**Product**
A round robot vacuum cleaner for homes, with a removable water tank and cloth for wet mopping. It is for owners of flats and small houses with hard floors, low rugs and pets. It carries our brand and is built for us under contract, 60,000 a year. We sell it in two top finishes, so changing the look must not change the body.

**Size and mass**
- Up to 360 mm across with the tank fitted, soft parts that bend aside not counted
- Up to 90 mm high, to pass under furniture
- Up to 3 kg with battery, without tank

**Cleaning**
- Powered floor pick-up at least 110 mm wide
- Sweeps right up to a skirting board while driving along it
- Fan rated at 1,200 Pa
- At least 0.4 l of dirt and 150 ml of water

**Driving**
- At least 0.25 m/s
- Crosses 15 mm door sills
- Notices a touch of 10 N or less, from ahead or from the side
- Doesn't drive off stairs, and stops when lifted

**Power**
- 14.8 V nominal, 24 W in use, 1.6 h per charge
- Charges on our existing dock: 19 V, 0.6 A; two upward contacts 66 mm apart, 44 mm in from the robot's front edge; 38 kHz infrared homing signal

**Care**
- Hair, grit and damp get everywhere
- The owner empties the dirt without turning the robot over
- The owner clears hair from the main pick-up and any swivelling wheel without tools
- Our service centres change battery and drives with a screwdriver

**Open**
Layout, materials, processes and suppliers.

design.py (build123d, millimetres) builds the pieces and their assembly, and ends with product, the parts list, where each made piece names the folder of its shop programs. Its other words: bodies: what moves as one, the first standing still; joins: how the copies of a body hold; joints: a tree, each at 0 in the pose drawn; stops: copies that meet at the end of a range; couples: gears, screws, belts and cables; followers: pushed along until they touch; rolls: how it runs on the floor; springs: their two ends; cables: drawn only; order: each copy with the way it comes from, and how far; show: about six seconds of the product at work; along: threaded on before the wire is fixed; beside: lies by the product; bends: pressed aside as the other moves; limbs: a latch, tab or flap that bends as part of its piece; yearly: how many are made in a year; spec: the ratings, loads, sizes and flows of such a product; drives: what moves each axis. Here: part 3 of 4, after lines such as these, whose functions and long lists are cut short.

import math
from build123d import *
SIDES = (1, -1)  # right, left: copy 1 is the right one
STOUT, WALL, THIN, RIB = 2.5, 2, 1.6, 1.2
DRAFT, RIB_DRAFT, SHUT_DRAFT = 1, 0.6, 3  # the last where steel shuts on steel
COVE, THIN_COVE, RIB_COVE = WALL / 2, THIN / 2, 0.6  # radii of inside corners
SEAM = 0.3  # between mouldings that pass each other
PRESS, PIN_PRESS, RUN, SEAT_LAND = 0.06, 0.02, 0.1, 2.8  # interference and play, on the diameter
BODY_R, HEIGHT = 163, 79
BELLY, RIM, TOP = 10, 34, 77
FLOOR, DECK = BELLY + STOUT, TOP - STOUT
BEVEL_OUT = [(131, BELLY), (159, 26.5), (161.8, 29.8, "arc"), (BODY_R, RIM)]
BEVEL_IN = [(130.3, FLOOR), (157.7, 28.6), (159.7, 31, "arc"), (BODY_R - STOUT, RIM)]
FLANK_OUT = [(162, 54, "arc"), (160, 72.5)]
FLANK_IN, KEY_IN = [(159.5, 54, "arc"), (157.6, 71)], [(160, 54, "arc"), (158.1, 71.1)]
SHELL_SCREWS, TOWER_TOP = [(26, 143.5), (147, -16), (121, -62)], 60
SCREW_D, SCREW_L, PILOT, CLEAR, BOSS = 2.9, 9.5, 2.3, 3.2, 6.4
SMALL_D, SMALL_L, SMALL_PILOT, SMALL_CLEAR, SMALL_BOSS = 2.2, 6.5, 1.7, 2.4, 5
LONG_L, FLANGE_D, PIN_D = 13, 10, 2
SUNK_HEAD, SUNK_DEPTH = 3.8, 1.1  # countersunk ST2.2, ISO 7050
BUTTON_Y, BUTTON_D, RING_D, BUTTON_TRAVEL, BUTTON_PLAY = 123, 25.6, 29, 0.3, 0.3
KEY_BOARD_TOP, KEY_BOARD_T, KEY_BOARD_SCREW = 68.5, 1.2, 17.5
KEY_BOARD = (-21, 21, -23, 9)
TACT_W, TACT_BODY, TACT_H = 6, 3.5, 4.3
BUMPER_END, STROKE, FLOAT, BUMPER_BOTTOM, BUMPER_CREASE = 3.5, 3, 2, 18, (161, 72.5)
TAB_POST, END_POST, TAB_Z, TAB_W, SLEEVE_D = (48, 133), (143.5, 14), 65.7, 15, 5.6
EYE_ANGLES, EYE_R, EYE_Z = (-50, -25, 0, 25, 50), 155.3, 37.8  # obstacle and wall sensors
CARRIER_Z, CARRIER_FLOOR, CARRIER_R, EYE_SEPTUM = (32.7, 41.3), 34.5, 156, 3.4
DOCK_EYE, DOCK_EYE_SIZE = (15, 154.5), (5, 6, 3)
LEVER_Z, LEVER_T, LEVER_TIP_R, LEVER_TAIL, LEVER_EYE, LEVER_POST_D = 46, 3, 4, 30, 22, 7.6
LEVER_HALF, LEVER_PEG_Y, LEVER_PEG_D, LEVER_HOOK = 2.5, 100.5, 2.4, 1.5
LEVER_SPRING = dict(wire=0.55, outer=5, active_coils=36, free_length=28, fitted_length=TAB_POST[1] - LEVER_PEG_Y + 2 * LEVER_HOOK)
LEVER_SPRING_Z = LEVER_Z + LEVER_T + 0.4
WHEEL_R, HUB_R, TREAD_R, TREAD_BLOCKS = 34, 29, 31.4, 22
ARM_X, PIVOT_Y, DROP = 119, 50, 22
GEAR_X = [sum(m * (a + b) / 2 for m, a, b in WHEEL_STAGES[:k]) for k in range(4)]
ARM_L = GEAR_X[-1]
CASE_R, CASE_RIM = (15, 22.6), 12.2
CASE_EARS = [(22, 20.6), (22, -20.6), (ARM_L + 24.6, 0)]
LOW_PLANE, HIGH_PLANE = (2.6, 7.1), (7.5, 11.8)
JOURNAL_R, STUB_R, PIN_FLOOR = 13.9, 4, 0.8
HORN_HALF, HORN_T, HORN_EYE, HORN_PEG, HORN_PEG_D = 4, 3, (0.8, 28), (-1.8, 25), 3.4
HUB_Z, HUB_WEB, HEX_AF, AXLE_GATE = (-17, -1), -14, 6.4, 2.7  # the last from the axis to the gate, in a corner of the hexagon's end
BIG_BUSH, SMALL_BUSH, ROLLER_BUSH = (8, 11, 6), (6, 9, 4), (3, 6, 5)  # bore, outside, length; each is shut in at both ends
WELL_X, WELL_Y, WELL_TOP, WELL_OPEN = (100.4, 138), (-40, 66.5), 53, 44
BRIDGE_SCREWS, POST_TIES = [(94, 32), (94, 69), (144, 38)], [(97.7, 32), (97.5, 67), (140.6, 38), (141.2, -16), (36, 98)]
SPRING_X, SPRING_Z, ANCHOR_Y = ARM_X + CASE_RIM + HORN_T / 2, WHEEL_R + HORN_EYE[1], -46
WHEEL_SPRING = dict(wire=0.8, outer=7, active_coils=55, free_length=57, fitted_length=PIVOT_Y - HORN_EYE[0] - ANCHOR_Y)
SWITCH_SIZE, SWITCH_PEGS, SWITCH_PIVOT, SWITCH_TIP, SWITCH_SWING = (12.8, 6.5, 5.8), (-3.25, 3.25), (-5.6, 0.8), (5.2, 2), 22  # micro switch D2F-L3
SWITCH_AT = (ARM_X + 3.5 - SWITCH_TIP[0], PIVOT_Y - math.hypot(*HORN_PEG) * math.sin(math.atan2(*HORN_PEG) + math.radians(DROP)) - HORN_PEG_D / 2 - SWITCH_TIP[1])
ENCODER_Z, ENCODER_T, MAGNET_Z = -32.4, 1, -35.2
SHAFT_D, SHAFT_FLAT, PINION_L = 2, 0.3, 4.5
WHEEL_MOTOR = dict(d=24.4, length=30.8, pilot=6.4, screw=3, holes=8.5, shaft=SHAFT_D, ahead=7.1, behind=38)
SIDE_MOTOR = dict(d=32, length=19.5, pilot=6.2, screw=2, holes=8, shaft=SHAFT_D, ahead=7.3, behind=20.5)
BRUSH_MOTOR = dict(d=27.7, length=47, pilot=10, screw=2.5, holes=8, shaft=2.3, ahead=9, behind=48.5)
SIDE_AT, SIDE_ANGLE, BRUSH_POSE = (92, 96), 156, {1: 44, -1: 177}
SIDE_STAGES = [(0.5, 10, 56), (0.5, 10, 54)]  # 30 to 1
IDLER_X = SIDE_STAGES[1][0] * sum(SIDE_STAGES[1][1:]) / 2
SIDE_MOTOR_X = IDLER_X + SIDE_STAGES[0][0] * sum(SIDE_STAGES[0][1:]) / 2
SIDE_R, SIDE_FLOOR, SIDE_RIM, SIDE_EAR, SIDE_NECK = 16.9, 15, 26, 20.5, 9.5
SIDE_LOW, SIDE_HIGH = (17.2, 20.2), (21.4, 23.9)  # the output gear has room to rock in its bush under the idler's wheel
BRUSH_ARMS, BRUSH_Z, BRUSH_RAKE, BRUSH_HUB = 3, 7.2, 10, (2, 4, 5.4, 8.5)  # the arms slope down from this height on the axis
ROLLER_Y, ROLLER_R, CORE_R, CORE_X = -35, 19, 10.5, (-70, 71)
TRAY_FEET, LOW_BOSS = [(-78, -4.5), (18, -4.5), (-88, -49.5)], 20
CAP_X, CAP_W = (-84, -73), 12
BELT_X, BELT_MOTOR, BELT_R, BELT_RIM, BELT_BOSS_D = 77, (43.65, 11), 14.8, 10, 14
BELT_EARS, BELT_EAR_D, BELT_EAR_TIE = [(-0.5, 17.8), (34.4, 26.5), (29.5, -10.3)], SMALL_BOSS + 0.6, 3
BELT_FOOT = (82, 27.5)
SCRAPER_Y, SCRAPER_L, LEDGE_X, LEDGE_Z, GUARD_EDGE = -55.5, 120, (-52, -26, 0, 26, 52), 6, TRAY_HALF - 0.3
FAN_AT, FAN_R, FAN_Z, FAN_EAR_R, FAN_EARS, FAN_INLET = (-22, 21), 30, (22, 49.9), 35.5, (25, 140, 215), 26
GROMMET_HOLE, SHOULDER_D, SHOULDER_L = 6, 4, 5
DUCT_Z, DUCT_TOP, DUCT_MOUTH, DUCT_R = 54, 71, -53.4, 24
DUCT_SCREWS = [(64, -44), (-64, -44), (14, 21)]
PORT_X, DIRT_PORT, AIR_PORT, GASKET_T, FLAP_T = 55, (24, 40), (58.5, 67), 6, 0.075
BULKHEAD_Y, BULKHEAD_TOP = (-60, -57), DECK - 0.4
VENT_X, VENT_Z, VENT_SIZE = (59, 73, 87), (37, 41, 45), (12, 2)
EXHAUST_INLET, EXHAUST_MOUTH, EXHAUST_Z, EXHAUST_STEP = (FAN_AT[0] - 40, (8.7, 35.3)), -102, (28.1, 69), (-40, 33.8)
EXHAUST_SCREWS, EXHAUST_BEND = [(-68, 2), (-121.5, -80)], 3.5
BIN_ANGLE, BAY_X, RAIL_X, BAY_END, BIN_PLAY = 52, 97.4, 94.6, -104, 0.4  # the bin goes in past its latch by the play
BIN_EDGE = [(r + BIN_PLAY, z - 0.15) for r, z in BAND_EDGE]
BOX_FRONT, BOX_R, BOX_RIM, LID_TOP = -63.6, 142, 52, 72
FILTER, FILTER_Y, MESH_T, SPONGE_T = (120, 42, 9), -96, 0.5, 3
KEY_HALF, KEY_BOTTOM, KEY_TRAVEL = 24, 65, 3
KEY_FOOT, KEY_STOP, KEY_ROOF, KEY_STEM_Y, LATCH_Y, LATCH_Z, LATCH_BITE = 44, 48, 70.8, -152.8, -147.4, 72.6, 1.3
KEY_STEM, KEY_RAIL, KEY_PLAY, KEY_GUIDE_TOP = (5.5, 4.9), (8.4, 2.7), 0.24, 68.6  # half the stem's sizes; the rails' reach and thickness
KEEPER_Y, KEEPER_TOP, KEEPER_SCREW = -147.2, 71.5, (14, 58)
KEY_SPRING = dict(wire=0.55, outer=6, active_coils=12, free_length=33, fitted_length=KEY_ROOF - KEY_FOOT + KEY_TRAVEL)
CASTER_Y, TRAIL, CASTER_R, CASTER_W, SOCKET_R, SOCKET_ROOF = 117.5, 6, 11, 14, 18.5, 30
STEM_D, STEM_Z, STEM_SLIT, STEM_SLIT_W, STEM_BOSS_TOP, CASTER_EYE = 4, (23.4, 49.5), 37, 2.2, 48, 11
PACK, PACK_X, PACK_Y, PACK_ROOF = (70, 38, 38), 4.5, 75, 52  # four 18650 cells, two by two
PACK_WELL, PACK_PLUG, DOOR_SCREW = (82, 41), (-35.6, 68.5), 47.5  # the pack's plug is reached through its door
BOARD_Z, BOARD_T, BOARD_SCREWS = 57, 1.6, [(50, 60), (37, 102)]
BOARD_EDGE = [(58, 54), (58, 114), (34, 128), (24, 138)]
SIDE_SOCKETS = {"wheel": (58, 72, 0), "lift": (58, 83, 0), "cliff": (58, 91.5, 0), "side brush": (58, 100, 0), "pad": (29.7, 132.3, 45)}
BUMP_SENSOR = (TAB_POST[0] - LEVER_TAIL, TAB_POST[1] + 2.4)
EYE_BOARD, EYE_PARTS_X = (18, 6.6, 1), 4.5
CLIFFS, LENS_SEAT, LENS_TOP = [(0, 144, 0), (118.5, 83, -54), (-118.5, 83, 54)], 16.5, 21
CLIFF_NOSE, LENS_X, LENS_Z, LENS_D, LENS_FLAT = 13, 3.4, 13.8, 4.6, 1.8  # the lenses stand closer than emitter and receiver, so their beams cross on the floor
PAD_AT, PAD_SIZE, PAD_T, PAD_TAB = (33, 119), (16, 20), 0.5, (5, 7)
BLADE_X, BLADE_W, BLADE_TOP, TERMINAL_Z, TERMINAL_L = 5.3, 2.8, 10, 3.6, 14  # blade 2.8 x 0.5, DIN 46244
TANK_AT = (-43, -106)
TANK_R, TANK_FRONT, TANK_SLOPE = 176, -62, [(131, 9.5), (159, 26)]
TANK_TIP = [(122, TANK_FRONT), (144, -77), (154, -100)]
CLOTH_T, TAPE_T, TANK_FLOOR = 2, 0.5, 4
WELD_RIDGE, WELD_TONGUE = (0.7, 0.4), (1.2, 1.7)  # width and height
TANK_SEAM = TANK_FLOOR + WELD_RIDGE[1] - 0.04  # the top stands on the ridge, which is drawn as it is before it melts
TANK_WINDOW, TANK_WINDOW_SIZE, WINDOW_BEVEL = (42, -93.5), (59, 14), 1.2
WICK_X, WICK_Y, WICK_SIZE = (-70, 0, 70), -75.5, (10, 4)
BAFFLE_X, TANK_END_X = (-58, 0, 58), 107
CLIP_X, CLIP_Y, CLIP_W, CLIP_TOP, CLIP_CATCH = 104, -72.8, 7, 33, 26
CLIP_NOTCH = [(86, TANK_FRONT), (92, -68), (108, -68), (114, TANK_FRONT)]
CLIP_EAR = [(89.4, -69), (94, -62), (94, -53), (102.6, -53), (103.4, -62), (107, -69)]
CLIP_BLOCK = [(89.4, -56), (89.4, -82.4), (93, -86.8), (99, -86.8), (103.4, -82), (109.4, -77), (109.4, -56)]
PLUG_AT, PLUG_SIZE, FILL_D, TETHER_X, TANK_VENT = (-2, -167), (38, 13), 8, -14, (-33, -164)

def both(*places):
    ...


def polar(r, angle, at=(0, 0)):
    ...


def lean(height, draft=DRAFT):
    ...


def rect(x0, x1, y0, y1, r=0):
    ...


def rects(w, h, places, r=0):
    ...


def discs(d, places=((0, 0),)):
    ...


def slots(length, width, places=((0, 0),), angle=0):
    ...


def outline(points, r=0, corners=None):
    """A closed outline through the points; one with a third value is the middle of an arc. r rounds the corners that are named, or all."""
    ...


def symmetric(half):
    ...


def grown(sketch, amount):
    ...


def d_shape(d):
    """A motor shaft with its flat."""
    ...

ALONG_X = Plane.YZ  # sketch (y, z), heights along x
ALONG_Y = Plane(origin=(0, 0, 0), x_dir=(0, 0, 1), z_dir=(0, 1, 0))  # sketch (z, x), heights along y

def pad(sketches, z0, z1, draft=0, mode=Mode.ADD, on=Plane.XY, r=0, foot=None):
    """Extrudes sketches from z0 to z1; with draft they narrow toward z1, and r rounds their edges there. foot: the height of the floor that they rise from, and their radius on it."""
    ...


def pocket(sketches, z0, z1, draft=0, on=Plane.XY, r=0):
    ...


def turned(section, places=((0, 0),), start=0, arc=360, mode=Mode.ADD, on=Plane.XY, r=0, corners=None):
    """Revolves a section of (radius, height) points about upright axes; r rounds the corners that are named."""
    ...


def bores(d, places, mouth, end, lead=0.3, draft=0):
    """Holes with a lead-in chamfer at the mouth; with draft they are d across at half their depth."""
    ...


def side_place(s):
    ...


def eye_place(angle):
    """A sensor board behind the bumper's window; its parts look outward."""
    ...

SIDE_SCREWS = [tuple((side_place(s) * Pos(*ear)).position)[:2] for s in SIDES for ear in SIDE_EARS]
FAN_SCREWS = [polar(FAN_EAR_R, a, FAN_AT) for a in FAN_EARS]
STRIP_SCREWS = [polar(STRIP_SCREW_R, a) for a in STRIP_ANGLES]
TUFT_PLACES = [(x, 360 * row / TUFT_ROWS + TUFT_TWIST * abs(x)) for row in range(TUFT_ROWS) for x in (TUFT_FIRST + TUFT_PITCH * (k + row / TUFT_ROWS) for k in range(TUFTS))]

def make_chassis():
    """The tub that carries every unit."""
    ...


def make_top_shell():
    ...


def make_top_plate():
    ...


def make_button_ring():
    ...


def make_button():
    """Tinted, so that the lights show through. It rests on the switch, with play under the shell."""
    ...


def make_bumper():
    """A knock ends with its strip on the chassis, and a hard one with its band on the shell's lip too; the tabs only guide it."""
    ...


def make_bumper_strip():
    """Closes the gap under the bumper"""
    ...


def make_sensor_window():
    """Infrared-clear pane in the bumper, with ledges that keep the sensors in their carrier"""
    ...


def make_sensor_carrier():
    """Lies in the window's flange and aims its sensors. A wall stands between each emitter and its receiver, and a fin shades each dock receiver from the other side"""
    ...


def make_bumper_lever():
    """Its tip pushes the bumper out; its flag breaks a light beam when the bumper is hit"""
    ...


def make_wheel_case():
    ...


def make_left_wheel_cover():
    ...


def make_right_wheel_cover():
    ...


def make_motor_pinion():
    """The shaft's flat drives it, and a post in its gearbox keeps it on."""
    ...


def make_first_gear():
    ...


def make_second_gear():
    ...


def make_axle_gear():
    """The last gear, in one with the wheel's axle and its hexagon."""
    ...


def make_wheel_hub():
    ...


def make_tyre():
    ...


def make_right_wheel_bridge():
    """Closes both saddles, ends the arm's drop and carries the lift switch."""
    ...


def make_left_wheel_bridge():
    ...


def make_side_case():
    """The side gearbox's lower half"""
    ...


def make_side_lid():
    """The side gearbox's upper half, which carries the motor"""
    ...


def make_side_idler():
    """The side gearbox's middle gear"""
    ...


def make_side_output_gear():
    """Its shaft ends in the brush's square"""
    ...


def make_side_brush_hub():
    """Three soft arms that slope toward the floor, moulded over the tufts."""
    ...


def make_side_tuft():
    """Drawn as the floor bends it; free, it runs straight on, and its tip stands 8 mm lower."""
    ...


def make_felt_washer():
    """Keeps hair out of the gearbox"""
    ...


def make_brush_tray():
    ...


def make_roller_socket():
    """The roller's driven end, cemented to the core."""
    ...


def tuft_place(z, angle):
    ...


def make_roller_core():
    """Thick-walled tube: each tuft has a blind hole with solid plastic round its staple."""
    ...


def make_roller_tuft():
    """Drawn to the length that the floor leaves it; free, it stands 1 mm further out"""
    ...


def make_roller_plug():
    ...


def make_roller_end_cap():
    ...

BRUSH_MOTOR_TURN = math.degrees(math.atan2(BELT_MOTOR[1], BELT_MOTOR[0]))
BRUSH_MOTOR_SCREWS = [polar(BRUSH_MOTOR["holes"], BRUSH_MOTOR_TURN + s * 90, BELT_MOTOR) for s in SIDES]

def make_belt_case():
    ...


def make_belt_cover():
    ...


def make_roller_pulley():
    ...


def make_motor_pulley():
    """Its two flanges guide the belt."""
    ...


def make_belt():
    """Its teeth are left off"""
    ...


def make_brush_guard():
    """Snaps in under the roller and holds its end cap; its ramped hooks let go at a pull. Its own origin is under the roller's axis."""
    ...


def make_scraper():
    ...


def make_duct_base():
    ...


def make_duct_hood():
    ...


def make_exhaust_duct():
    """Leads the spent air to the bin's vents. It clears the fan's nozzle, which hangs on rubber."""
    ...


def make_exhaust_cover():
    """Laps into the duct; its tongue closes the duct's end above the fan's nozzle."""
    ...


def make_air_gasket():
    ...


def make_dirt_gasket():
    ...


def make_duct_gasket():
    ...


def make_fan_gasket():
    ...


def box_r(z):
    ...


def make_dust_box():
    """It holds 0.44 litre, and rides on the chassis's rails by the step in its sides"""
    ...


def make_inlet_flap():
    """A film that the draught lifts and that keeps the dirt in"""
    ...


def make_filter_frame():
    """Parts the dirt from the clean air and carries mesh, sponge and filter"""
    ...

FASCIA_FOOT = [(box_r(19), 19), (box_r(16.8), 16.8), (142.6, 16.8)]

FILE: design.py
FASCIA = [*FASCIA_FOOT, *BEVEL_OUT[1:], *FLANK_OUT, *BIN_EDGE, *reversed(FLANK_IN), *reversed(BEVEL_IN[1:])]
KEY_WINDOW = rect(KEY_STOP, KEY_STOP + KEY_TRAVEL + 3, -2, 2)


def key_face(y, s, z0, z1):
    """All that lies ahead (s = 1) or behind (s = -1) a drafted face of the key, with half the play; to be extruded along x."""
    edge = [(y + s * (KEY_PLAY / 2 - lean(KEY_ROOF + 1.5 - z, RIB_DRAFT)), z) for z in (z0, z1)]
    return outline([*edge, (y + s * 2, z1), (y + s * 2, z0)])


def make_bin_fascia():
    """The robot's rear wall, with the key's notch and the exhaust vents."""
    shelf, notch, (x, z) = KEY_FOOT - KEY_TRAVEL, KEY_BOTTOM - KEY_TRAVEL - SEAM, KEEPER_SCREW
    rail_back = KEY_STEM_Y + KEY_STEM[1] - KEY_RAIL[1]
    with BuildPart() as part:
        # the spring's shelf, the keeper's bosses, the key's guides and the ribs that are welded to the box
        pad([rect(shelf - 1.9, shelf + 0.1, -x - 2, x + 2), *[rect(30, BOX_RIM - 1, s * 44, s * 46) for s in SIDES]], -163, -130, RIB_DRAFT, on=ALONG_Y)
        pad([discs(SMALL_BOSS + 0.4, [(z, s * x)]) + rect(shelf - 1, z, s * (x - 1), s * (x + 1)) for s in SIDES], -163, KEEPER_Y, RIB_DRAFT, on=ALONG_Y)
        pocket(discs(SMALL_PILOT + 0.1, [(z, s * x) for s in SIDES]), KEEPER_Y, KEEPER_Y - SCREW_L - 1, RIB_DRAFT, on=ALONG_Y)
        pad([rect(shelf - 1, notch, s * (KEY_STEM[0] + 0.05), s * KEY_RAIL[0]) for s in SIDES], -163, rail_back - 1, RIB_DRAFT, on=ALONG_Y)
        turned([(box_r(28), 28), (159, 28), (161.9, RIM), (160.4, notch), (BOX_R + 0.4, notch), (BOX_R + 0.4, BOX_RIM - 0.5), (box_r(BOX_RIM - 0.5), BOX_RIM - 0.5)], start=180, arc=180, mode=Mode.INTERSECT)
        turned(FASCIA, start=-90 - BIN_ANGLE, arc=2 * BIN_ANGLE, r=WALL, corners=FLANK_IN[1:])
        fillet(part.edges(Select.NEW), THIN_COVE)
        pocket([rect(s * (BAY_X - SEAM), s * 170, -170, 0) for s in SIDES], 0, RIM + SEAM)
        pocket([rect(notch, 90, -KEY_HALF - SEAM, KEY_HALF + SEAM, 4), slots(*VENT_SIZE, [(z, s * x) for s in SIDES for x in VENT_X for z in VENT_Z], 90)], -170, -120, on=ALONG_Y)
        with BuildPart():  # the guides rise through the notch, close under the barb
            pad([rect(shelf - 1, KEY_GUIDE_TOP, s * (KEY_STEM[0] + 0.05), s * KEY_RAIL[0]) for s in SIDES], -163, rail_back + 1, RIB_DRAFT, on=ALONG_Y)
            back = outline([(-159, shelf - 1), (rail_back - 1, shelf - 1), (rail_back - 1, KEY_ROOF), (-156, KEY_ROOF), (-156, notch + 0.2), (-159, notch)])
            pad(key_face(rail_back, -1, shelf - 1, KEY_ROOF) + back, -x, x, mode=Mode.INTERSECT, on=ALONG_X)
    return part.part


def make_bin_key():
    (half, deep), top, band = KEY_STEM, KEY_ROOF + 1.5, -BIN_EDGE[0][0]
    front, tip = KEY_STEM_Y + deep, -BOX_R - 0.4
    with BuildPart() as part:
        # the stem, its two rails, and the barb that rises behind the shell's catch on a ramp of 20 degrees
        pad(rect(-half, half, KEY_STEM_Y - deep, front) + rect(-KEY_RAIL[0], KEY_RAIL[0], front - KEY_RAIL[1], front), top, KEY_FOOT, RIB_DRAFT)
        pad(outline([(KEY_STEM_Y - deep, top), (band + 0.2, top), (band + 0.1, 75.1), (band - 0.7, 75.4)]), -half, half, on=ALONG_X)
        pad(outline([(front - KEY_RAIL[1], top), (band + 0.3, top), (band + 0.25, 75.1), (front - KEY_RAIL[1], 75.3)]), -KEY_RAIL[0], KEY_RAIL[0], on=ALONG_X)
        pad(outline([(front - 0.5, top - WALL), (tip, top - WALL), (tip, top), (LATCH_Y + 0.6, LATCH_Z + LATCH_BITE), (LATCH_Y + 0.05, LATCH_Z + LATCH_BITE), (LATCH_Y + 0.05, top), (front - 0.5, top)]), -4, 4, on=ALONG_X)
        with BuildPart():
            turned([(BODY_R - WALL, RIM), (BODY_R, RIM), *FLANK_OUT, *BIN_EDGE, *reversed(KEY_IN)], start=255, arc=30)
            pad(rect(KEY_BOTTOM, 90, -KEY_HALF, KEY_HALF, 3.7), -170, -120, mode=Mode.INTERSECT, on=ALONG_Y)
        pocket(rects(7, 7, [(0, KEY_STEM_Y)], 2), KEY_FOOT, KEY_ROOF, RIB_DRAFT)
        pocket(KEY_WINDOW, front - WALL, front + 1, on=ALONG_Y)
    return part.part

def make_key_keeper():
    """Closes the key's guide from its foot up to the barb; its peg, in the key's window, stops the key against the spring"""
    (x, z), front, foot = KEEPER_SCREW, KEY_STEM_Y + KEY_STEM[1], KEY_FOOT - KEY_TRAVEL + SEAM
    with BuildPart() as part:
        pad(outline([(z0, x0) for x0, z0 in symmetric([(x + 2, foot), (x + 3.5, z), (x + 3.5, z + 3), (KEY_RAIL[0] + 2, KEEPER_TOP)])], 1.5), KEEPER_Y, KEEPER_Y + STOUT, on=ALONG_Y)
        for s in SIDES:
            pad(key_face(front, 1, foot, KEEPER_TOP), s * (KEY_STEM[0] + 0.5), s * (KEY_RAIL[0] - 0.4), on=ALONG_X)
        pad(rect(KEY_STOP, KEY_STOP + 2.6, -1.8, 1.8), KEEPER_Y, front - 1.5, on=ALONG_Y)
        pocket([rect(KEY_ROOF - 0.8 - KEY_TRAVEL, KEEPER_TOP + 1, -4.3, 4.3, 0.2), discs(SMALL_CLEAR, [(z, s * x) for s in SIDES])], KEEPER_Y, KEEPER_Y + STOUT, on=ALONG_Y)
    return part.part


# ---------------------------------------------------------------- caster, battery door, contacts, floor sensors
def make_caster_fork():
    top, cheek = SOCKET_ROOF - 1, CASTER_W / 2 + 0.4
    with BuildPart() as part:
        for s in SIDES:
            with BuildPart():
                pad(rect(s * cheek, s * (cheek + 2.6), -14, 14), top - WALL, 6, RIB_DRAFT)
                pad(outline([(-12, top), (-TRAIL - 4, CASTER_R), (-TRAIL, CASTER_R - 4, "arc"), (-TRAIL + 3.5, CASTER_R - 2), (11, top)]), -12, 12, mode=Mode.INTERSECT, on=ALONG_X)
        turned([(0, SOCKET_ROOF), (3.9, SOCKET_ROOF), (4, top), (16.6, top), (17.4, top - 0.8), (17.5, top - 5), (15.9, top - 5), (15.8, top - WALL), (4.1, top - WALL), (4, STEM_Z[0] + 0.2), (0, STEM_Z[0] + 0.2)])
        bores(STEM_D + 2 * RUN, [(0, 0)], STEM_Z[0] + 0.2, SOCKET_ROOF)
        pocket(rects(13, 5, [(0, -CASTER_EYE)], 1), top - WALL, top)
        pocket(discs(PIN_D - PRESS, [(-TRAIL, CASTER_R)]), -12, 12, on=ALONG_X)
    return part.part


def make_caster_roller():
    """The dark and light sectors that the caster sensor reads are printed on, and left off here"""
    half, r = CASTER_W / 2, CASTER_R
    with BuildPart() as part:
        turned([(2.8, -half), (2.9, -1), (r - 2.8, -1), (r - 2.7, -half + 0.5), (r - 1.5, -half + 0.5), (r, 0, "arc"), (r - 1.5, half - 0.5), (r - 2.7, half - 0.5), (r - 2.8, 1), (2.9, 1), (2.8, half), (0, half), (0, -half)],
               r=COVE, corners=[(x, z) for x in (2.9, r - 2.8) for z in SIDES])
        bores(PIN_D + 2 * RUN, [(0, 0)], half, -half)
    return part.part


STEM_GROOVE = (3.2, STEM_BOSS_TOP - 1.8, STEM_BOSS_TOP - 0.05)
STEM_SECTION = [(0, STEM_Z[0] - 1.2), (3.1, STEM_Z[0] - 1.2), (3.4, STEM_Z[0] - 0.9), (3.4, STEM_Z[0]), (STEM_D / 2, STEM_Z[0]), (STEM_D / 2, STEM_Z[1] - 0.9), (STEM_D / 2 - 0.5, STEM_Z[1]), (0, STEM_Z[1])]


def make_caster_stem():
    """The fork swivels on it; it snaps into the chassis, so the caster pulls out for cleaning."""
    with BuildPart() as part:
        turned(STEM_SECTION)
        pocket(discs(STEM_D + 1) - discs(STEM_GROOVE[0]), *STEM_GROOVE[1:])
    return part.part


def make_battery_door():
    w, d = (size - 2 * SEAM for size in PACK_WELL)
    with BuildPart() as part:
        pad([*rects(w, d, [(0, 0)], 1.8), rect(-DOOR_SCREW - 4.7, DOOR_SCREW + 4.7, -5.7, 5.7, 2.8)], 0, STOUT)
        pad(rects(RIB, d - 4, [(x, 0) for x in (-24, 0, 24)]), STOUT, PACK_ROOF - PACK[2] - BELLY - 0.2)
        turned([(0, 0), (2.9, 0), (CLEAR / 2, 1.3), (CLEAR / 2, STOUT), (0, STOUT)], both((DOOR_SCREW, 0)), mode=Mode.SUBTRACT)
    return part.part


PAD_BEND = PAD_T  # inside radius


def make_charging_pad(folded=True):
    """Its two tabs go through slots in the chassis and are folded down inside; its blade takes the lead's terminal."""
    half, r, top = PAD_SIZE[1] / 2, PAD_BEND + PAD_T, STOUT - PAD_BEND
    tip = half - r - (PAD_TAB[1] - top - math.pi / 2 * (PAD_BEND + PAD_T / 2))
    with BuildPart() as part:
        pad(rect(-PAD_SIZE[0] / 2, PAD_SIZE[0] / 2, r - half + 0.4, half - r - 0.4, 1), -PAD_T, 0)
        for s in SIDES:
            bend, fold = (s * (half - r), PAD_BEND), (s * (half - r), top)
            end = [(s * half, top), (*polar(r, 90 - s * 45, fold), "arc"), (fold[0], top + r), (s * tip, top + r), (s * tip, STOUT), (fold[0], STOUT), (*polar(PAD_BEND, 90 - s * 45, fold), "arc"),
                   (s * (half - PAD_T), top)] if folded else [(s * half, PAD_TAB[1]), (s * (half - PAD_T), PAD_TAB[1])]
            pad(outline([(0, -PAD_T), (bend[0], -PAD_T), (*polar(r, -90 + s * 45, bend), "arc"), (s * half, PAD_BEND), *end,
                         (s * (half - PAD_T), PAD_BEND), (*polar(PAD_BEND, -90 + s * 45, bend), "arc"), (bend[0], 0), (0, 0)]), -PAD_TAB[0] / 2, PAD_TAB[0] / 2, on=ALONG_X)
        bend = (half - r, PAD_BEND)
        pad(outline([(0, -PAD_T), (bend[0], -PAD_T), (*polar(r, -45, bend), "arc"), (half, PAD_BEND), (half, BLADE_TOP), (half - PAD_T, BLADE_TOP),
                     (half - PAD_T, PAD_BEND), (*polar(PAD_BEND, -45, bend), "arc"), (bend[0], 0), (0, 0)]), BLADE_X - BLADE_W / 2, BLADE_X + BLADE_W / 2, on=ALONG_X)
        if folded:
            pocket(discs(1.5, [(0, s * (tip + 2)) for s in SIDES]), STOUT, STOUT + PAD_T)
        else:
            pocket(discs(1.5, [(PAD_TAB[1] - 2, 0)]), -half - 1, half + 1, on=ALONG_Y)
    return part.part


def make_cliff_holder():
    """Black, with a chamber each for emitter and receiver, so that light gets from one to the other only by way of the floor."""
    w, d, t = EYE_BOARD
    lenses = both((LENS_X, 0))
    with BuildPart() as part:
        pad(rect(-10.4, 10.4, -4.7, 4.7, 1.5), LENS_TOP, LENS_SEAT, DRAFT)
        pad(rect(-9, 9, -3.3, 3.3, 1), LENS_SEAT, CLIFF_NOSE, DRAFT)
        pocket(rects(w + 0.2, d + 0.2, [(0, 0)], 0.5), LENS_TOP, LENS_TOP - t)
        pocket([rect(s * 0.7, s * 7.6, -2.5, 2.5, 1.5) for s in SIDES], LENS_TOP - t, LENS_Z + 1.2, DRAFT)
        pocket(discs(LENS_D + RUN, lenses), LENS_Z + 1.2, LENS_Z)
        pocket(discs(LENS_D - 1, lenses), LENS_Z, CLIFF_NOSE)
    return part.part


def make_cliff_lens():
    """Flat outside, domed inside; a flat on its edge keeps the gate off the seat."""
    with BuildPart() as part:
        turned([(0, 0), (LENS_D / 2, 0), (LENS_D / 2, 1), (LENS_D / 4, 1.55, "arc"), (0.2, 1.7), (0, 1.7)])
        pocket(rect(LENS_FLAT, LENS_D, -LENS_D, LENS_D), 2, 0, DRAFT)
    return part.part


# ---------------------------------------------------------------- circuit boards
ENCODER_EDGE = [(-9, 8), (0, -12, "arc"), (9, 8), (9, 14.5), (-9, 14.5)]
TERMINAL = 0.36  # a motor's two terminals stand this share of its diameter from the shaft


def side_socket(name, s):
    x, y, facing = SIDE_SOCKETS[name]
    return s * x, y, facing if s > 0 else 180 - facing


def make_main_board():
    with BuildPart() as part:
        pad(outline(symmetric(BOARD_EDGE)) - discs(CLEAR, both(*BOARD_SCREWS)), 0, BOARD_T)
    return part.part


def make_button_board():
    with BuildPart() as part:
        pad(rect(*KEY_BOARD) - discs(SMALL_CLEAR, both((KEY_BOARD_SCREW, 0))), 0, KEY_BOARD_T)
    return part.part


def make_infrared_board():
    with BuildPart() as part:
        pad(rects(*EYE_BOARD[:2], [(0, 0)], 0.6), 0, EYE_BOARD[2])
    return part.part


def make_encoder_board():
    with BuildPart() as part:
        pad(outline(ENCODER_EDGE) - discs(3) - discs(2.1, both((TERMINAL * WHEEL_MOTOR["d"], 0))), 0, ENCODER_T)
    return part.part


# ---------------------------------------------------------------- water tank
def tank_outline(inset=0):
    with BuildSketch() as sketch:
        add(outline(symmetric([*TANK_TIP, (TANK_TIP[-1][0], -200)])))
        Circle(TANK_R, mode=Mode.INTERSECT)
        corners = sketch.vertices().group_by(Axis.Y)
        fillet(corners[0], 22)
        fillet(sketch.vertices().filter_by_position(Axis.Y, TANK_TIP[1][1] - 1, 0), 7)
        add([outline([(s * x, y) for x, y in CLIP_NOTCH]) for s in SIDES], mode=Mode.SUBTRACT)
        if inset:
            offset(amount=-inset, kind=Kind.INTERSECTION)
    return sketch.sketch


def tank_windows(grow=0):
    return rects(TANK_WINDOW_SIZE[0] + 2 * grow, TANK_WINDOW_SIZE[1] + 2 * grow, both(TANK_WINDOW), 4 + grow)


CLIP_CELLS = [(x, CLIP_Y + 5.2 - 4 * row) for x, first, last in ((92.6, 1, 3), (96.4, -3, 4), (100.2, -3, 3)) for row in range(first, last + 1)]


def clip_blocks():
    return [outline([(s * x, y) for x, y in CLIP_BLOCK]) for s in SIDES]


def end_walls():
    return [rect(s * TANK_END_X - 0.9, s * TANK_END_X + 0.9, -150, TANK_FRONT) for s in SIDES]


def across_clip(s, section):
    """A section drawn across a clip's width, which narrows toward its tip."""
    with BuildPart(mode=Mode.PRIVATE) as part:
        pad(outline([(z, s * (CLIP_X + x)) for x, z in section]), CLIP_Y - CLIP_W, CLIP_Y + CLIP_W, on=ALONG_Y)
        pad(rects(10, CLIP_W, [(s * CLIP_X, CLIP_Y)]), TANK_SEAM, CLIP_TOP, SHUT_DRAFT, Mode.INTERSECT)
    return part.part


def under_barb(s):
    """The window under a clip's barb."""
    x, z = 2.3, CLIP_CATCH + 1.4
    return across_clip(s, [(0.55, TANK_SEAM), (0.9, CLIP_CATCH), (x, z), (x + lean(z - TANK_SEAM, SHUT_DRAFT), TANK_SEAM)])


def make_tank_top():
    (r0, z0), (r1, z1) = TANK_SLOPE
    with BuildPart() as part:
        pad(tank_outline(), TANK_SEAM, z1 + 1, 1.5)
        turned([(0, z0), (r0, z0), (r1, z1), (TANK_R - 3.4, z1), (TANK_R - 1.3, z1 - 0.9, "arc"), (TANK_R - 0.3, z1 - 3), (TANK_R + 2, z1 - 3), (TANK_R + 2, 40), (0, 40)], mode=Mode.SUBTRACT, r=THIN, corners=TANK_SLOPE[:1])
        with BuildPart(mode=Mode.SUBTRACT) as room:  # the water's room
            pad(tank_outline(THIN), TANK_SEAM, z1, 1.5)
            pocket(end_walls(), z1, TANK_SEAM, RIB_DRAFT)
            fillet(room.edges(Select.NEW).filter_by(lambda edge: abs((edge % 0.5).Z) > 0.9 and edge.center().Y < -r0), COVE)
            slope = [(r0 + 0.4, z0 - THIN), (r1 + 0.4, z1 - WALL)]
            turned([(0, z0 - THIN), *slope, (TANK_R + 2, z1 - WALL), (TANK_R + 2, 40), (0, 40)], mode=Mode.SUBTRACT, r=2 * THIN, corners=slope)
            roof = room.faces().filter_by(lambda face: face.normal_at().Z > 0.5).edges()
            fillet([edge for edge in room.faces().filter_by(lambda face: abs(face.normal_at().Z) < 0.1).edges() if edge in roof], THIN_COVE)
            pad(tank_windows(THIN + 0.1), z0 - THIN + 0.3, TANK_SEAM, DRAFT, Mode.SUBTRACT, foot=(z0 - THIN, THIN_COVE))
            pocket(clip_blocks(), z0, TANK_SEAM, DRAFT)
            pocket([rect(x - 0.8, x + 0.8, -math.sqrt((r1 - 2) ** 2 - x**2), -math.sqrt((r0 + 6) ** 2 - x**2), 0.6) for x in BAFFLE_X], z1, TANK_SEAM + 3, RIB_DRAFT)
            fillet(room.edges(Select.NEW), RIB_COVE)
        pocket(tank_windows(), z0, TANK_SEAM, 2)
        pocket(tank_windows(WINDOW_BEVEL), z0, z0 - WINDOW_BEVEL - 0.3, 45)
        pad([outline([(s * x, y) for x, y in CLIP_EAR]) for s in SIDES], TANK_SEAM, z0, DRAFT)
        pocket(rects(2.6, 2.8, both(*CLIP_CELLS)), z0, TANK_SEAM, DRAFT)
        for s in SIDES:  # the two clips
            add(across_clip(s, [(-1.9, z0 - 1), (2.2, z0 - 1), (2.2, CLIP_CATCH + 1.9), (0.2, CLIP_TOP), (-0.75, CLIP_TOP), (-1, z0 + 8)]))
            add(under_barb(s), mode=Mode.SUBTRACT)
        wicks = [(x, WICK_Y) for x in WICK_X]
        pad(slots(WICK_SIZE[0] + 3, WICK_SIZE[1] + 2, wicks) - slots(WICK_SIZE[0] - 1, WICK_SIZE[1] - 2, wicks), z0, z0 + 0.4)
        pocket(slots(PLUG_SIZE[0] + 8, PLUG_SIZE[1] + 1, [(PLUG_AT[0] + 2.7, PLUG_AT[1])]), z1 + 1, z1 - 0.8)
        pocket([discs(FILL_D, [PLUG_AT]), discs(2.6, [(PLUG_AT[0] + TETHER_X, PLUG_AT[1])])], z1, z1 - 3)
        pad(discs(5, [TANK_VENT]), z1, z1 + 0.6)
        pocket(discs(1.2, [TANK_VENT]), z1 + 1, z1 - 3)
    return part.part


def make_tank_floor():
    """Under every wall of the top runs a sharp ridge for the ultrasound to melt; a tongue beside it locates the top and keeps the flash out of the water"""
    bottom, wicks = CLOTH_T + TAPE_T, [(x, WICK_Y) for x in WICK_X]
    *tips, room = sorted((tank_outline(THIN) - clip_blocks() - end_walls()).faces(), key=lambda face: face.area)
    near, far = (THIN - WELD_RIDGE[0]) / 2, (THIN + WELD_RIDGE[0]) / 2
    with BuildPart() as part:
        pad(tank_outline(), bottom, TANK_FLOOR)
        ridges = [grown(room, far) - grown(room, near), *[a - b for a, b in zip(tank_windows(THIN + 0.4 - near), tank_windows(THIN + 0.4 - far))],
                  (tank_outline(near) - tank_outline(far)) - rect(-TANK_END_X - 4, TANK_END_X + 4, -TANK_R, 0)]
        pad(ridges, TANK_FLOOR, TANK_FLOOR + WELD_RIDGE[1], 35)
        tongues = [grown(room, -0.2) - grown(room, -0.2 - WELD_TONGUE[0]), *[a - b for a, b in zip(tank_windows(THIN + 0.7 + WELD_TONGUE[0]), tank_windows(THIN + 0.7))]]
        pad(tongues, TANK_FLOOR, TANK_FLOOR + WELD_TONGUE[1])
        pad(slots(WICK_SIZE[0] + 2.4, WICK_SIZE[1] + 2.4, wicks), TANK_FLOOR, TANK_FLOOR + 1.5)
        pocket([*tank_windows(), slots(WICK_SIZE[0] - 0.1, WICK_SIZE[1] - 0.1, wicks)], bottom, TANK_FLOOR + 1.5)
    return part.part


def make_tank_plug():
    """Its own origin is on its seat, over the filler."""
    r = FILL_D / 2
    with BuildPart() as part:
        pad(slots(*PLUG_SIZE), 0, 2)
        fillet(part.edges().group_by(Axis.Z)[-1], 0.8)
        pad(slots(10, 7, [(PLUG_SIZE[0] / 2 - 2, 0)]), 0, 1.2)
        for inside, hole, x in ((r - 1.5, r, 0), (0, 1.3, TETHER_X)):  # the stopper and the tether's peg, each with a barb under the wall
            turned([(inside, 0), (hole + 0.2, 0), (hole + 0.2, -1.4), (hole + 0.5, -1.7), (hole + 0.5, -2.1), (hole - 0.5, -4.2), (inside, -4.2)], [(x, 0)])
        pocket([slots(14, 7), discs(1.6, [(TETHER_X, 0)])], 2, 1.7)
    return part.part


def make_wick():
    """Dense felt, which lets the water seep slowly into the cloth"""
    with BuildPart() as part:
        pad(slots(*WICK_SIZE), 0, 4)
    return part.part


def make_cloth_tape():
    with BuildPart() as part:
        pad(rects(TANK_WINDOW_SIZE[0] + 10, TANK_WINDOW_SIZE[1] + 10, [(0, 0)], 3), 0, TAPE_T)
    return part.part


def make_mop_cloth():
    """Its bound edge is left off"""
    with BuildPart() as part:
        pad(tank_outline(3), 0, CLOTH_T)
    return part.part


# ---------------------------------------------------------------- springs and bought parts
def hooked_spring(wire, outer, fitted_length, **_):
    """An extension spring; its length is taken between the middles of the hooks' wire."""
    r = (outer - wire) / 2
    with BuildPart() as part:
        pad(discs(outer) - discs(outer - 2 * wire), 2 * r, fitted_length - 2 * r)
        for z, s in ((r, 1), (fitted_length - r, -1)):
            bend = [[(z, k), (z - s * k, 0, "arc"), (z, -k), (z + s * (r + wire), -k)] for k in (r, r - wire / 2)]
            pad(outline(bend[0] + bend[1][::-1]), -wire / 4, wire / 4, on=ALONG_Y)
    return part.part


def make_wheel_spring():
    return hooked_spring(**WHEEL_SPRING)


def make_lever_spring():
    return hooked_spring(**LEVER_SPRING)


def make_key_spring():
    with BuildPart() as part:
        pad(discs(KEY_SPRING["outer"]) - discs(KEY_SPRING["outer"] - 2 * KEY_SPRING["wire"]), 0, KEY_SPRING["fitted_length"])
    return part.part


def screw(d, length, head, height, point=True):
    """A pan head screw with a cross recess."""
    tip = [(d / 2, 0.8 * d - length), (0.1 * d, -length)] if point else [(d / 2, 0.12 * d - length), (0.38 * d, -length)]
    with BuildPart() as part:
        turned([(0, 0), (0, height), (0.32 * head, height), (head / 2, 0.5 * height), (head / 2, 0), (d / 2, 0), *tip, (0, -length)][1:])
        pocket([rect(-0.25 * head, 0.25 * head, -0.3, 0.3), rect(-0.3, 0.3, -0.25 * head, 0.25 * head)], height, 0.45 * height)
    return part.part


def make_flange_screw():
    with BuildPart() as part:
        add(screw(SCREW_D, SCREW_L, 5.5, 2.6))
        pad(discs(FLANGE_D), 0, 0.7)
    return part.part


def make_fan_screw():
    """Its shoulder seats on the boss, so the grommet is only nipped."""
    with BuildPart() as part:
        add(screw(SCREW_D, LONG_L, 7.5, 2.4))
        pad(discs(SHOULDER_D), 0, -SHOULDER_L)
    return part.part


def make_door_screw():
    with BuildPart() as part:
        turned([(0, 0), (2.75, 0), (2.75, -0.15), (SCREW_D / 2, -1.45), (SCREW_D / 2, 2.3 - SCREW_L), (0.3, -SCREW_L), (0, -SCREW_L)])
        pocket([rect(-1.4, 1.4, -0.3, 0.3), rect(-0.3, 0.3, -1.4, 1.4)], 0, -1.1)
    return part.part


def make_strip_screw():
    r, head = SMALL_D / 2, SUNK_HEAD / 2
    with BuildPart() as part:
        turned([(0, 0), (head, 0), (head, head - r - SUNK_DEPTH), (r, -SUNK_DEPTH), (r, 0.8 * SMALL_D - SMALL_L), (0.1 * SMALL_D, -SMALL_L), (0, -SMALL_L)])
        pocket([rect(-1, 1, -0.3, 0.3), rect(-0.3, 0.3, -1, 1)], 0, -0.8)
    return part.part


def dowel(d, length):
    with BuildPart() as part:
        turned([(0, 0), (0.4 * d, 0), (d / 2, 0.1 * d), (d / 2, length - 0.1 * d), (0.4 * d, length), (0, length)])
    return part.part


def bush(bore, outside, length):
    with BuildPart() as part:
        turned([(bore / 2, 0), (outside / 2 - 0.3, 0), (outside / 2, 0.3), (outside / 2, length - 0.3), (outside / 2 - 0.3, length), (bore / 2, length)])
    return part.part


def motor(d, length, pilot, screw, holes, shaft, **_):
    """A brushed can motor; its face is on z = 0, its shaft points to +z."""
    with BuildPart() as part:
        turned([(0, 1.5), (pilot / 2, 1.5), (pilot / 2, 0), (d / 2 - 0.8, 0), (d / 2, -0.8), (d / 2, 0.4 - length), (d / 2 - 0.4, -length), (3.2, -length), (3.2, -length - 1.6), (0, -length - 1.6)])
        pad(rects(0.5, 2, both((TERMINAL * d, 0))), -length, -length - 3.4)
        pocket(discs(shaft + 0.06), 2, -length - 2)
        pocket(discs(screw, [(0, s * holes) for s in SIDES]), 0, -4.5)
    return part.part


def rotor(shaft, ahead, behind, **_):
    with BuildPart() as part:
        pad(discs(shaft), -behind, 2)
        pad(d_shape(shaft), 2, ahead)
    return part.part


def make_encoder_magnet():
    with BuildPart() as part:
        pad(discs(12) - discs(SHAFT_D - 0.02), 0, 2.5)
    return part.part


def make_fan():
    z0, z1 = FAN_Z
    with BuildPart() as part:
        turned([(0, z0 - 6), (15, z0 - 6), (16, z0), (FAN_R - 2, z0), (FAN_R, z0 + 2), (FAN_R, z1 - 3), (FAN_R - 3, z1), (0, z1)])
        pad(rect(-42, -10, -10, 12), z0 + 8, z1 - 4)
        pad([Rot(0, 0, a) * slots(20, 10, [(FAN_EAR_R - 5, 0)]) for a in FAN_EARS], z0, z0 + WALL)
        pocket(discs(2 * FAN_R - 4), z0 + 9.5, z1 - 4)
        pocket(rect(-43, -10, -8.5, 10.5), z0 + 9.5, z1 - 5.5)
        pocket(discs(FAN_INLET), z1, z1 - 5)
        pocket(discs(3.06), z0 + 10, z0 - 2)
        pocket(discs(GROMMET_HOLE, [polar(FAN_EAR_R, a) for a in FAN_EARS]), z0, z0 + WALL)
    return part.part


def make_fan_impeller():
    z = FAN_Z[0] + 10.3
    with BuildPart() as part:
        turned([(0, FAN_Z[0] - 1.5), (1.5, FAN_Z[0] - 1.5), (1.5, z), (22.5, z), (22.5, z + 1.2), (6, z + 1.2), (3, z + 5), (0, z + 5)])
        blade = outline([(10, 0), (16, 4.6, "arc"), (19.6, 10.6), (18.8, 11.2), (15.3, 5.3, "arc"), (9.6, 0.9)])
        pad([Rot(0, 0, 40 * k) * blade for k in range(9)], z + 1.2, FAN_Z[1] - 5)
    return part.part


def make_fan_grommet():
    bore, waist, top = SHOULDER_D / 2, GROMMET_HOLE / 2 + 0.02, SHOULDER_L + 0.3
    with BuildPart() as part:
        turned([(bore, 0), (4.2, 0), (4.2, 2), (waist, 2), (waist, 4), (3.8, 4), (3.8, top), (bore, top)])
    return part.part


def make_hepa_filter():
    """A frame round pleated paper."""
    w, d, h = FILTER
    with BuildPart() as part:
        pad(rects(w, d, [(0, 0)], 1), 0, h)
        pocket(rects(w - 4, d - 4, [(0, 0)]), 0, h)
        pad(rects(0.6, d - 3, [(4 * k, 0) for k in range(-14, 15)]), 0.5, h - 0.5)
    return part.part


def make_battery():
    """Four 18650 cells in a sleeve."""
    with BuildPart() as part:
        pad(rects(*PACK[1:], [(0, PACK[2] / 2)], 9), -PACK[0] / 2, PACK[0] / 2, on=ALONG_X)
    return part.part


def make_lift_switch():
    w, d, h = SWITCH_SIZE
    with BuildPart() as part:
        pad(rect(-w / 2, w / 2, 0, d), 0, h)
        pad(rects(0.5, 3, both((5, d + 1.5))), h / 2 - 0.6, h / 2 + 0.6)
        pocket(discs(PIN_D, [(x, 5) for x in SWITCH_PEGS]), 0, h)
        pocket([discs(1.1, [SWITCH_PIVOT]), rect(-w / 2, SWITCH_PIVOT[0] + 0.3, 0, SWITCH_PIVOT[1])], 1.35, h - 1.35)
    return part.part


def make_lift_switch_lever():
    (x0, y0), (x1, high) = SWITCH_PIVOT, SWITCH_TIP
    with BuildPart() as part:
        pad([discs(1, [SWITCH_PIVOT]), outline([(x0 + 0.15, y0), (x0 - 0.15, y0), (x0 - 0.15, -0.7), (x1 - 1.3, -0.7), (x1, -high, "arc"), (x1 + 1.3, -0.7), (x1 + 1.3, -0.4), (x0 + 0.15, -0.4)])], 1.4, SWITCH_SIZE[2] - 1.4)
    return part.part


def make_button_switch():
    with BuildPart() as part:
        pad(rects(TACT_W, TACT_W, [(0, 0)]), 0, TACT_BODY)
        pocket(discs(3.6), TACT_BODY, 1.5)
    return part.part


def make_button_switch_stem():
    with BuildPart() as part:
        pad(discs(3.5), 1.5 + BUTTON_TRAVEL, TACT_H)
    return part.part


def make_bumper_sensor():
    """A slotted photo interrupter that hangs under the main board."""
    with BuildPart() as part:
        pad(rect(-4.5, 4.5, -2, 2), 0, -6.6)
        pocket(rect(-1.8, 1.8, -3, 3), -2, -7)
    return part.part


def make_dock_receiver():
    with BuildPart() as part:
        pad(rects(*DOCK_EYE_SIZE[:2], [(0, 0)]), 0, -DOCK_EYE_SIZE[2])
    return part.part


def make_pad_terminal():
    """A receptacle that is crimped to the lead."""
    with BuildPart() as part:
        pad(rects(BLADE_W + 1, 1.8, [(0, 0)], 0.6), 0, TERMINAL_L / 2)
        pad(discs(1.7), TERMINAL_L / 2, TERMINAL_L)
        pocket(rects(BLADE_W + 0.1, PAD_T - 0.04, [(0, 0)]), 0, TERMINAL_L / 2 - 0.4)
    return part.part


# ---------------------------------------------------------------- places
OVER = Rot(180, 0, 0)
ARM = {s: Plane(origin=(s * ARM_X, PIVOT_Y, WHEEL_R), x_dir=(0, -1, 0), z_dir=(s, 0, 0)).location for s in SIDES}
AXLE = {s: ARM[s] * Pos(ARM_L, 0, 0) for s in SIDES}
ENCODER = {s: ARM[s] * Rot(0, 0, 0 if s > 0 else 180) * Pos(0, 0, ENCODER_Z) * OVER for s in SIDES}
SIDE = {s: side_place(s) for s in SIDES}
SIDE_MOTOR_AT = {s: SIDE[s] * Pos(SIDE_MOTOR_X, 0, SIDE_RIM + THIN) * Rot(0, 180, 0) for s in SIDES}
SIDE_TOOTH = 360 / SIDE_STAGES[1][2]
BRUSH = {s: SIDE[s] * Rot(0, 0, round((BRUSH_POSE[s] - SIDE[s].orientation.Z) / SIDE_TOOTH) * SIDE_TOOTH) for s in SIDES}  # turned by whole teeth
ROLLER = Plane(origin=(0, ROLLER_Y, ROLLER_R), x_dir=(0, 1, 0), z_dir=(1, 0, 0)).location
BELT = ROLLER * Pos(0, 0, BELT_X)
BRUSH_MOTOR_AT = BELT * Pos(*BELT_MOTOR) * Rot(0, 0, BRUSH_MOTOR_TURN)
LEVER = {s: Pos(s * TAB_POST[0], TAB_POST[1], LEVER_Z) * Rot(0, 0, 0 if s > 0 else 180) for s in SIDES}
LIFT_SWITCH = {s: Pos(s * SWITCH_AT[0], SWITCH_AT[1], WELL_TOP + WALL + SWITCH_SIZE[2] / 2) * Rot(0, 0, 180) * Rot(0, 180 if s > 0 else 0, 0) * Pos(0, 0, -SWITCH_SIZE[2] / 2) for s in SIDES}
CLIFF = [Pos(x, y) * Rot(0, 0, a) for x, y, a in CLIFFS]
CASTER = Pos(0, CASTER_Y)
CASTER_AXLE = CASTER * Pos(0, -TRAIL, CASTER_R) * Rot(0, 90, 0)
BULKHEAD_BACK = Pos(0, BULKHEAD_Y[0], BELLY) * Rot(90 - RIB_DRAFT, 0, 0)
BULKHEAD_FRONT = Pos(0, BULKHEAD_Y[1], BELLY) * Rot(90 + RIB_DRAFT, 0, 0) * Rot(0, 180, 0)
FLAP = Pos(0, BOX_FRONT - WALL - lean(BOX_RIM - DIRT_PORT[1]), DIRT_PORT[1]) * Rot(90 - DRAFT, 0, 0)
DOCK = [Pos(x, y, CARRIER_Z[1] - 0.2 - DOCK_EYE_SIZE[1] / 2) * Rot(-90, 0, 0) for x, y in both(DOCK_EYE)]
BLADE = {s: Pos(s * PAD_AT[0] + BLADE_X, PAD_AT[1] + (PAD_SIZE[1] - PAD_T) / 2, BELLY + TERMINAL_Z) for s in SIDES}
TANK = Pos(*TANK_AT)

if __name__ == "__main__":
    big, long, small, flanged = screw(SCREW_D, SCREW_L, 5.5, 2.4), screw(SCREW_D, LONG_L, 5.5, 2.4), screw(SMALL_D, SMALL_L, 4.2, 1.8), make_flange_screw()
    big_bush, small_bush, pinion, eye = bush(*BIG_BUSH), bush(*SMALL_BUSH), make_motor_pinion(), make_infrared_board()
    side_tuft, roller_tuft = make_side_tuft(), make_roller_tuft()

    def copies(shape, places):
        return [place * shape for place in places]

    def on_sides(shape, frames, place=Location()):
        return [frames[s] * place * shape for s in SIDES]

    assembly = Compound(children=[
        Location() * make_chassis(),  # Chassis-1
        Location() * make_top_shell(),  # Top shell-1
        Pos(0, 0, TOP) * make_top_plate(),  # Top plate-1
        Pos(0, BUTTON_Y, TOP) * make_button_ring(),  # Button ring-1
        Pos(0, BUTTON_Y, DECK) * make_button(),  # Button-1
        Pos(0, BUTTON_Y, KEY_BOARD_TOP - KEY_BOARD_T) * make_button_board(),  # Button board-1
        Pos(0, BUTTON_Y, KEY_BOARD_TOP) * make_button_switch(),  # Button switch-1
        Pos(0, BUTTON_Y, KEY_BOARD_TOP) * make_button_switch_stem(),  # Button switch stem-1
        *copies(small, [Pos(s * KEY_BOARD_SCREW, BUTTON_Y, KEY_BOARD_TOP - KEY_BOARD_T) * OVER for s in SIDES]),  # Button board screw
        *copies(big, [Pos(x, y, TOWER_TOP - WALL) * OVER for x, y in both(*SHELL_SCREWS)]),  # Shell screw
        Location() * make_bumper(),  # Bumper-1
        Location() * make_bumper_strip(),  # Bumper strip-1
        Location() * make_sensor_window(),  # Sensor window-1
        Location() * make_sensor_carrier(),  # Sensor carrier-1
        *copies(eye, [eye_place(a) for a in EYE_ANGLES] + [c * Pos(0, 0, LENS_TOP) * OVER for c in CLIFF] + [CASTER * Pos(0, -CASTER_EYE, SOCKET_ROOF + WALL + EYE_BOARD[2]) * OVER]),  # Infrared board
        *copies(make_dock_receiver(), DOCK),  # Dock receiver
        *copies(make_strip_screw(), [Pos(x, y, BUMPER_BOTTOM - WALL) * OVER for x, y in STRIP_SCREWS]),  # Strip screw
        *copies(flanged, [Pos(x, y, TAB_Z + STOUT + SEAM) for x, y in both(TAB_POST, END_POST)]),  # Bumper screw
        *on_sides(make_bumper_lever(), LEVER),  # Bumper lever
        *copies(make_lever_spring(), [Pos(s * (TAB_POST[0] - LEVER_EYE), TAB_POST[1] + LEVER_HOOK, LEVER_SPRING_Z) * Rot(90, 0, 0) for s in SIDES]),  # Lever spring
        *copies(make_bumper_sensor(), [Pos(x, y, BOARD_Z) for x, y in both(BUMP_SENSOR)]),  # Bumper sensor
        *on_sides(make_wheel_case(), ARM),  # Wheel case
        ARM[1] * make_right_wheel_cover(),  # Right wheel cover-1
        ARM[-1] * make_left_wheel_cover(),  # Left wheel cover-1

        *copies(small, [ARM[s] * Pos(x, y, CASE_RIM + WALL) for s in SIDES for x, y in CASE_EARS]),  # Wheel cover screw
        *on_sides(motor(**WHEEL_MOTOR), ARM),  # Wheel motor
        *on_sides(rotor(**WHEEL_MOTOR), ARM),  # Wheel motor shaft
        *copies(screw(3, 5, 5.6, 2.4, False), [ARM[s] * Pos(0, k * WHEEL_MOTOR["holes"], WALL) for s in SIDES for k in SIDES]),  # Wheel motor screw
        *on_sides(make_encoder_board(), ENCODER),  # Encoder board
        *on_sides(make_encoder_magnet(), ARM, Pos(0, 0, MAGNET_Z - 2.5)),  # Encoder magnet
        *on_sides(pinion, ARM, Pos(0, 0, LOW_PLANE[0])) + on_sides(pinion, SIDE_MOTOR_AT, Pos(0, 0, SIDE_MOTOR["ahead"] - PINION_L)),  # Motor pinion
        *on_sides(make_first_gear(), ARM, Pos(GEAR_X[1], 0)),  # First gear
        *on_sides(make_second_gear(), ARM, Pos(GEAR_X[2], 0)),  # Second gear
        *on_sides(make_axle_gear(), AXLE),  # Axle gear
        *copies(dowel(PIN_D, 14), [ARM[s] * Pos(x, 0, PIN_FLOOR) for s in SIDES for x in GEAR_X[1:3]]),  # Wheel gear pin
        *on_sides(big_bush, AXLE, Pos(0, 0, WALL - BIG_BUSH[2])) + on_sides(big_bush, SIDE, Pos(0, 0, SIDE_LOW[0] - 0.2 - BIG_BUSH[2])) + [BELT * Pos(0, 0, WALL - BIG_BUSH[2]) * big_bush],  # Big bush
        *on_sides(small_bush, AXLE, Pos(0, 0, CASE_RIM)) + [BELT * Pos(0, 0, BELT_RIM) * small_bush],  # Small bush
        *on_sides(make_wheel_hub(), AXLE),  # Wheel hub
        *on_sides(make_tyre(), AXLE),  # Tyre
        *on_sides(flanged, AXLE, Pos(0, 0, HUB_WEB) * OVER),  # Wheel screw
        Location() * make_right_wheel_bridge(),  # Right wheel bridge-1
        Location() * make_left_wheel_bridge(),  # Left wheel bridge-1
        *copies(big, [Pos(x, y, WELL_TOP + WALL) for x, y in both(*BRIDGE_SCREWS)]),  # Bridge screw
        *on_sides(make_lift_switch(), LIFT_SWITCH),  # Lift switch
        *on_sides(make_lift_switch_lever(), LIFT_SWITCH, Pos(*SWITCH_PIVOT) * Rot(0, 0, -SWITCH_SWING) * Pos(*SWITCH_PIVOT).inverse()),  # Lift switch lever
        *copies(make_wheel_spring(), [Pos(s * SPRING_X, PIVOT_Y - HORN_EYE[0], SPRING_Z) * Rot(90, 0, 0) for s in SIDES]),  # Wheel spring
        *on_sides(make_side_case(), SIDE),  # Side case
        *on_sides(make_side_lid(), SIDE),  # Side lid
        *on_sides(motor(**SIDE_MOTOR), SIDE_MOTOR_AT),  # Side motor
        *on_sides(rotor(**SIDE_MOTOR), SIDE_MOTOR_AT),  # Side motor shaft
        *copies(screw(2, 4, 4, 1.6, False), [SIDE_MOTOR_AT[s] * Pos(0, k * SIDE_MOTOR["holes"], THIN) for s in SIDES for k in SIDES]),  # Side motor screw
        *on_sides(make_side_idler(), SIDE, Pos(IDLER_X, 0) * Rot(0, 0, 180)),  # Side idler
        *on_sides(dowel(PIN_D, 12), SIDE, Pos(IDLER_X, 0, SIDE_FLOOR - 0.5)),  # Side gear pin
        *on_sides(make_side_output_gear(), BRUSH),  # Side output gear
        *copies(long, [Pos(x, y, SIDE_RIM + THIN) for x, y in SIDE_SCREWS]),  # Side gearbox screw
        *on_sides(make_felt_washer(), BRUSH, Pos(0, 0, BRUSH_HUB[3])),  # Felt washer
        *on_sides(make_side_brush_hub(), BRUSH),  # Side brush hub
        *copies(side_tuft, [BRUSH[s] * Rot(0, 0, 360 * k / BRUSH_ARMS) for s in SIDES for k in range(BRUSH_ARMS)]),  # Side tuft
        *on_sides(small, BRUSH, Pos(0, 0, BRUSH_HUB[1]) * OVER),  # Side brush screw
        Location() * make_brush_tray(),  # Brush tray-1
        *copies(big, [Pos(x, y, LOW_BOSS + WALL) for x, y in [*TRAY_FEET, BELT_FOOT]]),  # Tray screw
        BELT * make_belt_case(),  # Belt case-1
        BELT * make_belt_cover(),  # Belt cover-1
        *copies(small, [BELT * Pos(x, y, BELT_RIM + THIN) for x, y in BELT_EARS]),  # Belt cover screw
        BRUSH_MOTOR_AT * motor(**BRUSH_MOTOR),  # Brush motor-1
        BRUSH_MOTOR_AT * rotor(**BRUSH_MOTOR),  # Brush motor shaft-1
        *copies(screw(2.5, 5, 5, 2.1, False), [BELT * Pos(x, y, WALL) for x, y in BRUSH_MOTOR_SCREWS]),  # Brush motor screw
        BRUSH_MOTOR_AT * make_motor_pulley(),  # Motor pulley-1
        BELT * make_roller_pulley(),  # Roller pulley-1
        BELT * make_belt(),  # Belt-1
        ROLLER * make_roller_core(),  # Roller core-1
        *copies(roller_tuft, [ROLLER * tuft_place(*place) for place in TUFT_PLACES]),  # Roller tuft
        ROLLER * make_roller_plug(),  # Roller plug-1
        ROLLER * make_roller_socket(),  # Roller socket-1
        ROLLER * Pos(0, 0, CORE_X[0] - 10) * dowel(ROLLER_BUSH[0], 16),  # Roller pin-1
        ROLLER * Pos(0, 0, CAP_X[1] - ROLLER_BUSH[2]) * bush(ROLLER_BUSH[0] + 0.03, *ROLLER_BUSH[1:]),  # Roller bush-1
        ROLLER * make_roller_end_cap(),  # Roller end cap-1
        Pos(0, ROLLER_Y) * make_brush_guard(),  # Brush guard-1
        Pos(0, SCRAPER_Y) * make_scraper(),  # Scraper-1
        Pos(*FAN_AT) * make_fan(),  # Fan-1
        Pos(*FAN_AT) * make_fan_impeller(),  # Fan impeller-1
        *copies(make_fan_grommet(), [Pos(x, y, LOW_BOSS) for x, y in FAN_SCREWS]),  # Fan grommet
        *copies(make_fan_screw(), [Pos(x, y, LOW_BOSS + SHOULDER_L) for x, y in FAN_SCREWS]),  # Fan screw
        Pos(*FAN_AT, FAN_Z[1]) * make_fan_gasket(),  # Fan gasket-1
        Location() * make_duct_base(),  # Duct base-1
        Location() * make_duct_hood(),  # Duct hood-1
        *copies(long, [Pos(x, y, DUCT_Z + WALL + THIN) for x, y in DUCT_SCREWS]),  # Duct screw
        Location() * make_exhaust_duct(),  # Exhaust duct-1
        Location() * make_exhaust_cover(),  # Exhaust cover-1
        *copies(long, [Pos(x, y, EXHAUST_Z[1] + THIN) for x, y in EXHAUST_SCREWS]),  # Exhaust screw
        BULKHEAD_FRONT * Pos(0, (DUCT_Z + DUCT_TOP) / 2 - BELLY) * make_duct_gasket(),  # Duct gasket-1
        BULKHEAD_BACK * Pos(0, sum(AIR_PORT) / 2 - BELLY) * make_air_gasket(),  # Air gasket-1
        BULKHEAD_BACK * Pos(0, sum(DIRT_PORT) / 2 - BELLY) * make_dirt_gasket(),  # Dirt gasket-1
        Location() * make_dust_box(),  # Dust box-1
        FLAP * make_inlet_flap(),  # Inlet flap-1
        Location() * make_bin_fascia(),  # Bin fascia-1
        Location() * make_bin_key(),  # Bin key-1
        Location() * make_key_keeper(),  # Key keeper-1
        *copies(screw(SMALL_D, SCREW_L, 4.2, 1.8), [Pos(s * KEEPER_SCREW[0], KEEPER_Y + STOUT, KEEPER_SCREW[1]) * Rot(-90, 0, 0) for s in SIDES]),  # Keeper screw
        Pos(0, KEY_STEM_Y, KEY_FOOT - KEY_TRAVEL) * make_key_spring(),  # Key spring-1
        Location() * make_filter_frame(),  # Filter frame-1
